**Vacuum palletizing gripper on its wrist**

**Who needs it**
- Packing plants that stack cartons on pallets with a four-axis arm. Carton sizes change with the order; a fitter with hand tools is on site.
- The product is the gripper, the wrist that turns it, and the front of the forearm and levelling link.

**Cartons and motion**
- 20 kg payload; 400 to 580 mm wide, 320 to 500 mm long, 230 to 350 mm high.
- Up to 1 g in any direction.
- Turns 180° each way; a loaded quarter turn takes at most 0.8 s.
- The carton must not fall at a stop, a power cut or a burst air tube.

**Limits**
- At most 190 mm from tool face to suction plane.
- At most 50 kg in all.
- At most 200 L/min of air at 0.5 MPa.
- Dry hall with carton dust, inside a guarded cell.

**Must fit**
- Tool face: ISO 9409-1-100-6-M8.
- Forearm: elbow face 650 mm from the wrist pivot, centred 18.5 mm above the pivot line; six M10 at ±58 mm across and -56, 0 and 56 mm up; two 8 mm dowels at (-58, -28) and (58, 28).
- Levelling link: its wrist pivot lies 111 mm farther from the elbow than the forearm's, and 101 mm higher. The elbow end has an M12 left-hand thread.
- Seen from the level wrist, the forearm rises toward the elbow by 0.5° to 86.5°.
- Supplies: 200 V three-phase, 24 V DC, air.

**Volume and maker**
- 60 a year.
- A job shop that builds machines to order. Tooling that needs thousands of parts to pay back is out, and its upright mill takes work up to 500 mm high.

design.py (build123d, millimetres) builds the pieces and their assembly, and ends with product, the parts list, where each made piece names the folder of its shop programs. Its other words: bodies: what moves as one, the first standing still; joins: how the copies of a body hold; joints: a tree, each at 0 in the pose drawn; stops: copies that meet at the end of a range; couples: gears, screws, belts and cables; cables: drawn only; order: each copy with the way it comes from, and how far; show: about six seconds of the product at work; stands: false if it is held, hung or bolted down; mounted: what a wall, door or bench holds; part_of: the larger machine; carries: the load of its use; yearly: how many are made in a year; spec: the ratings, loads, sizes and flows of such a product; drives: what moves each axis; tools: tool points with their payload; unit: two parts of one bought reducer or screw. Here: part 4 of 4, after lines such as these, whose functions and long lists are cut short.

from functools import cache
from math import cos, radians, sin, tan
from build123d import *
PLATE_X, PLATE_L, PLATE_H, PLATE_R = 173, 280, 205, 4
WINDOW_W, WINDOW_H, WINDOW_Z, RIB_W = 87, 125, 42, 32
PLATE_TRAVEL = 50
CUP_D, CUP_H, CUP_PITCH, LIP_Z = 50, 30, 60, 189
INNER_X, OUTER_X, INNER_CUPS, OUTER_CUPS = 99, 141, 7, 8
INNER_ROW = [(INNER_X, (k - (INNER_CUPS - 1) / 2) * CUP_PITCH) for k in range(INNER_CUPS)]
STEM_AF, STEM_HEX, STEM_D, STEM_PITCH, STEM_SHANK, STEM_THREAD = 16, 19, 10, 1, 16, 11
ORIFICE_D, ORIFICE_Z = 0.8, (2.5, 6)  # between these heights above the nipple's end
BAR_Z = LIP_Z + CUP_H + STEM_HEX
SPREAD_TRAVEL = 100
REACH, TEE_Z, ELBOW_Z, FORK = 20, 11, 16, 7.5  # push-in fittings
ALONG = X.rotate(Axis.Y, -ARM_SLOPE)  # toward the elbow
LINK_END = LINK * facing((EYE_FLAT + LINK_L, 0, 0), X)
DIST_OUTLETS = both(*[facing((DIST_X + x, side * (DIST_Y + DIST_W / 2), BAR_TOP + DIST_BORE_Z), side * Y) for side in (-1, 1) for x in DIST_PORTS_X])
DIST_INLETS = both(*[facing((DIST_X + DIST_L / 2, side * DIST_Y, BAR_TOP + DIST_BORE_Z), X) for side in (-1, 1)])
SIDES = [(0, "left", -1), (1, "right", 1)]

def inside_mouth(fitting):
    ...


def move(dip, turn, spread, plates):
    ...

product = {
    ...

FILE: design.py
    "show": [
        {"move": move(20, 0, 0, PLATE_TRAVEL), "seconds": 0.9},  # down over the carton, plates open
        {"move": move(20, 0, 0, 0), "seconds": 0.5},  # clamp and suck
        {"move": move(0, -100, 0, 0), "seconds": 1.2},  # lift, and turn to the pallet's pattern
        {"move": move(15, -100, 0, PLATE_TRAVEL), "seconds": 0.6},  # set down and release
        {"move": move(0, 90, SPREAD_TRAVEL, PLATE_TRAVEL), "seconds": 1.5},  # spread for a wide load
        {"move": move(0, 90, SPREAD_TRAVEL, 0), "seconds": 0.5},
        {"move": move(0, 0, 0, 0), "seconds": 1.1},
    ],
    "spec": {
        "grams": 42000,
        "volts": 200,  # the motor; valves and switches have 24
        "loads": [
            # the cylinder's whole pull at the plate's lower edge, should the regulator be opened fully
            *[{"on": f"Side plate-{side + 1}", "newtons": 345, "way": [sign, 0, 0], "at": [sign * PLATE_X, 0, WINDOW_Z / 2]} for side, _, sign in SIDES],
            {"joint": "tool turn", "newton_metres": 228},
            # the levelling link's pull with the tool loaded and 1 g sideways
            {"on": "Link socket-1", "newtons": 1500, "way": list(ALONG), "at": list(LINK_END.position)},
        ],
        "mates": [["Tool flange-1", "PCD 100"]],
        "flows": [
            # vacuum, from a cup through its restrictor to its tee, and through a distributor
            {"of": "air", "bar": 0.85, "in": [*INNER_ROW[3], LIP_Z + 3], "out": [INNER_X, REACH - 3, BAR_Z + STEM_SHANK + TEE_Z], "bore": ORIFICE_D},
            {"of": "air", "bar": 0.85, "in": inside_mouth(DIST_OUTLETS[-1]), "out": inside_mouth(DIST_INLETS[-1]), "bore": 3},
        ],
    },
}
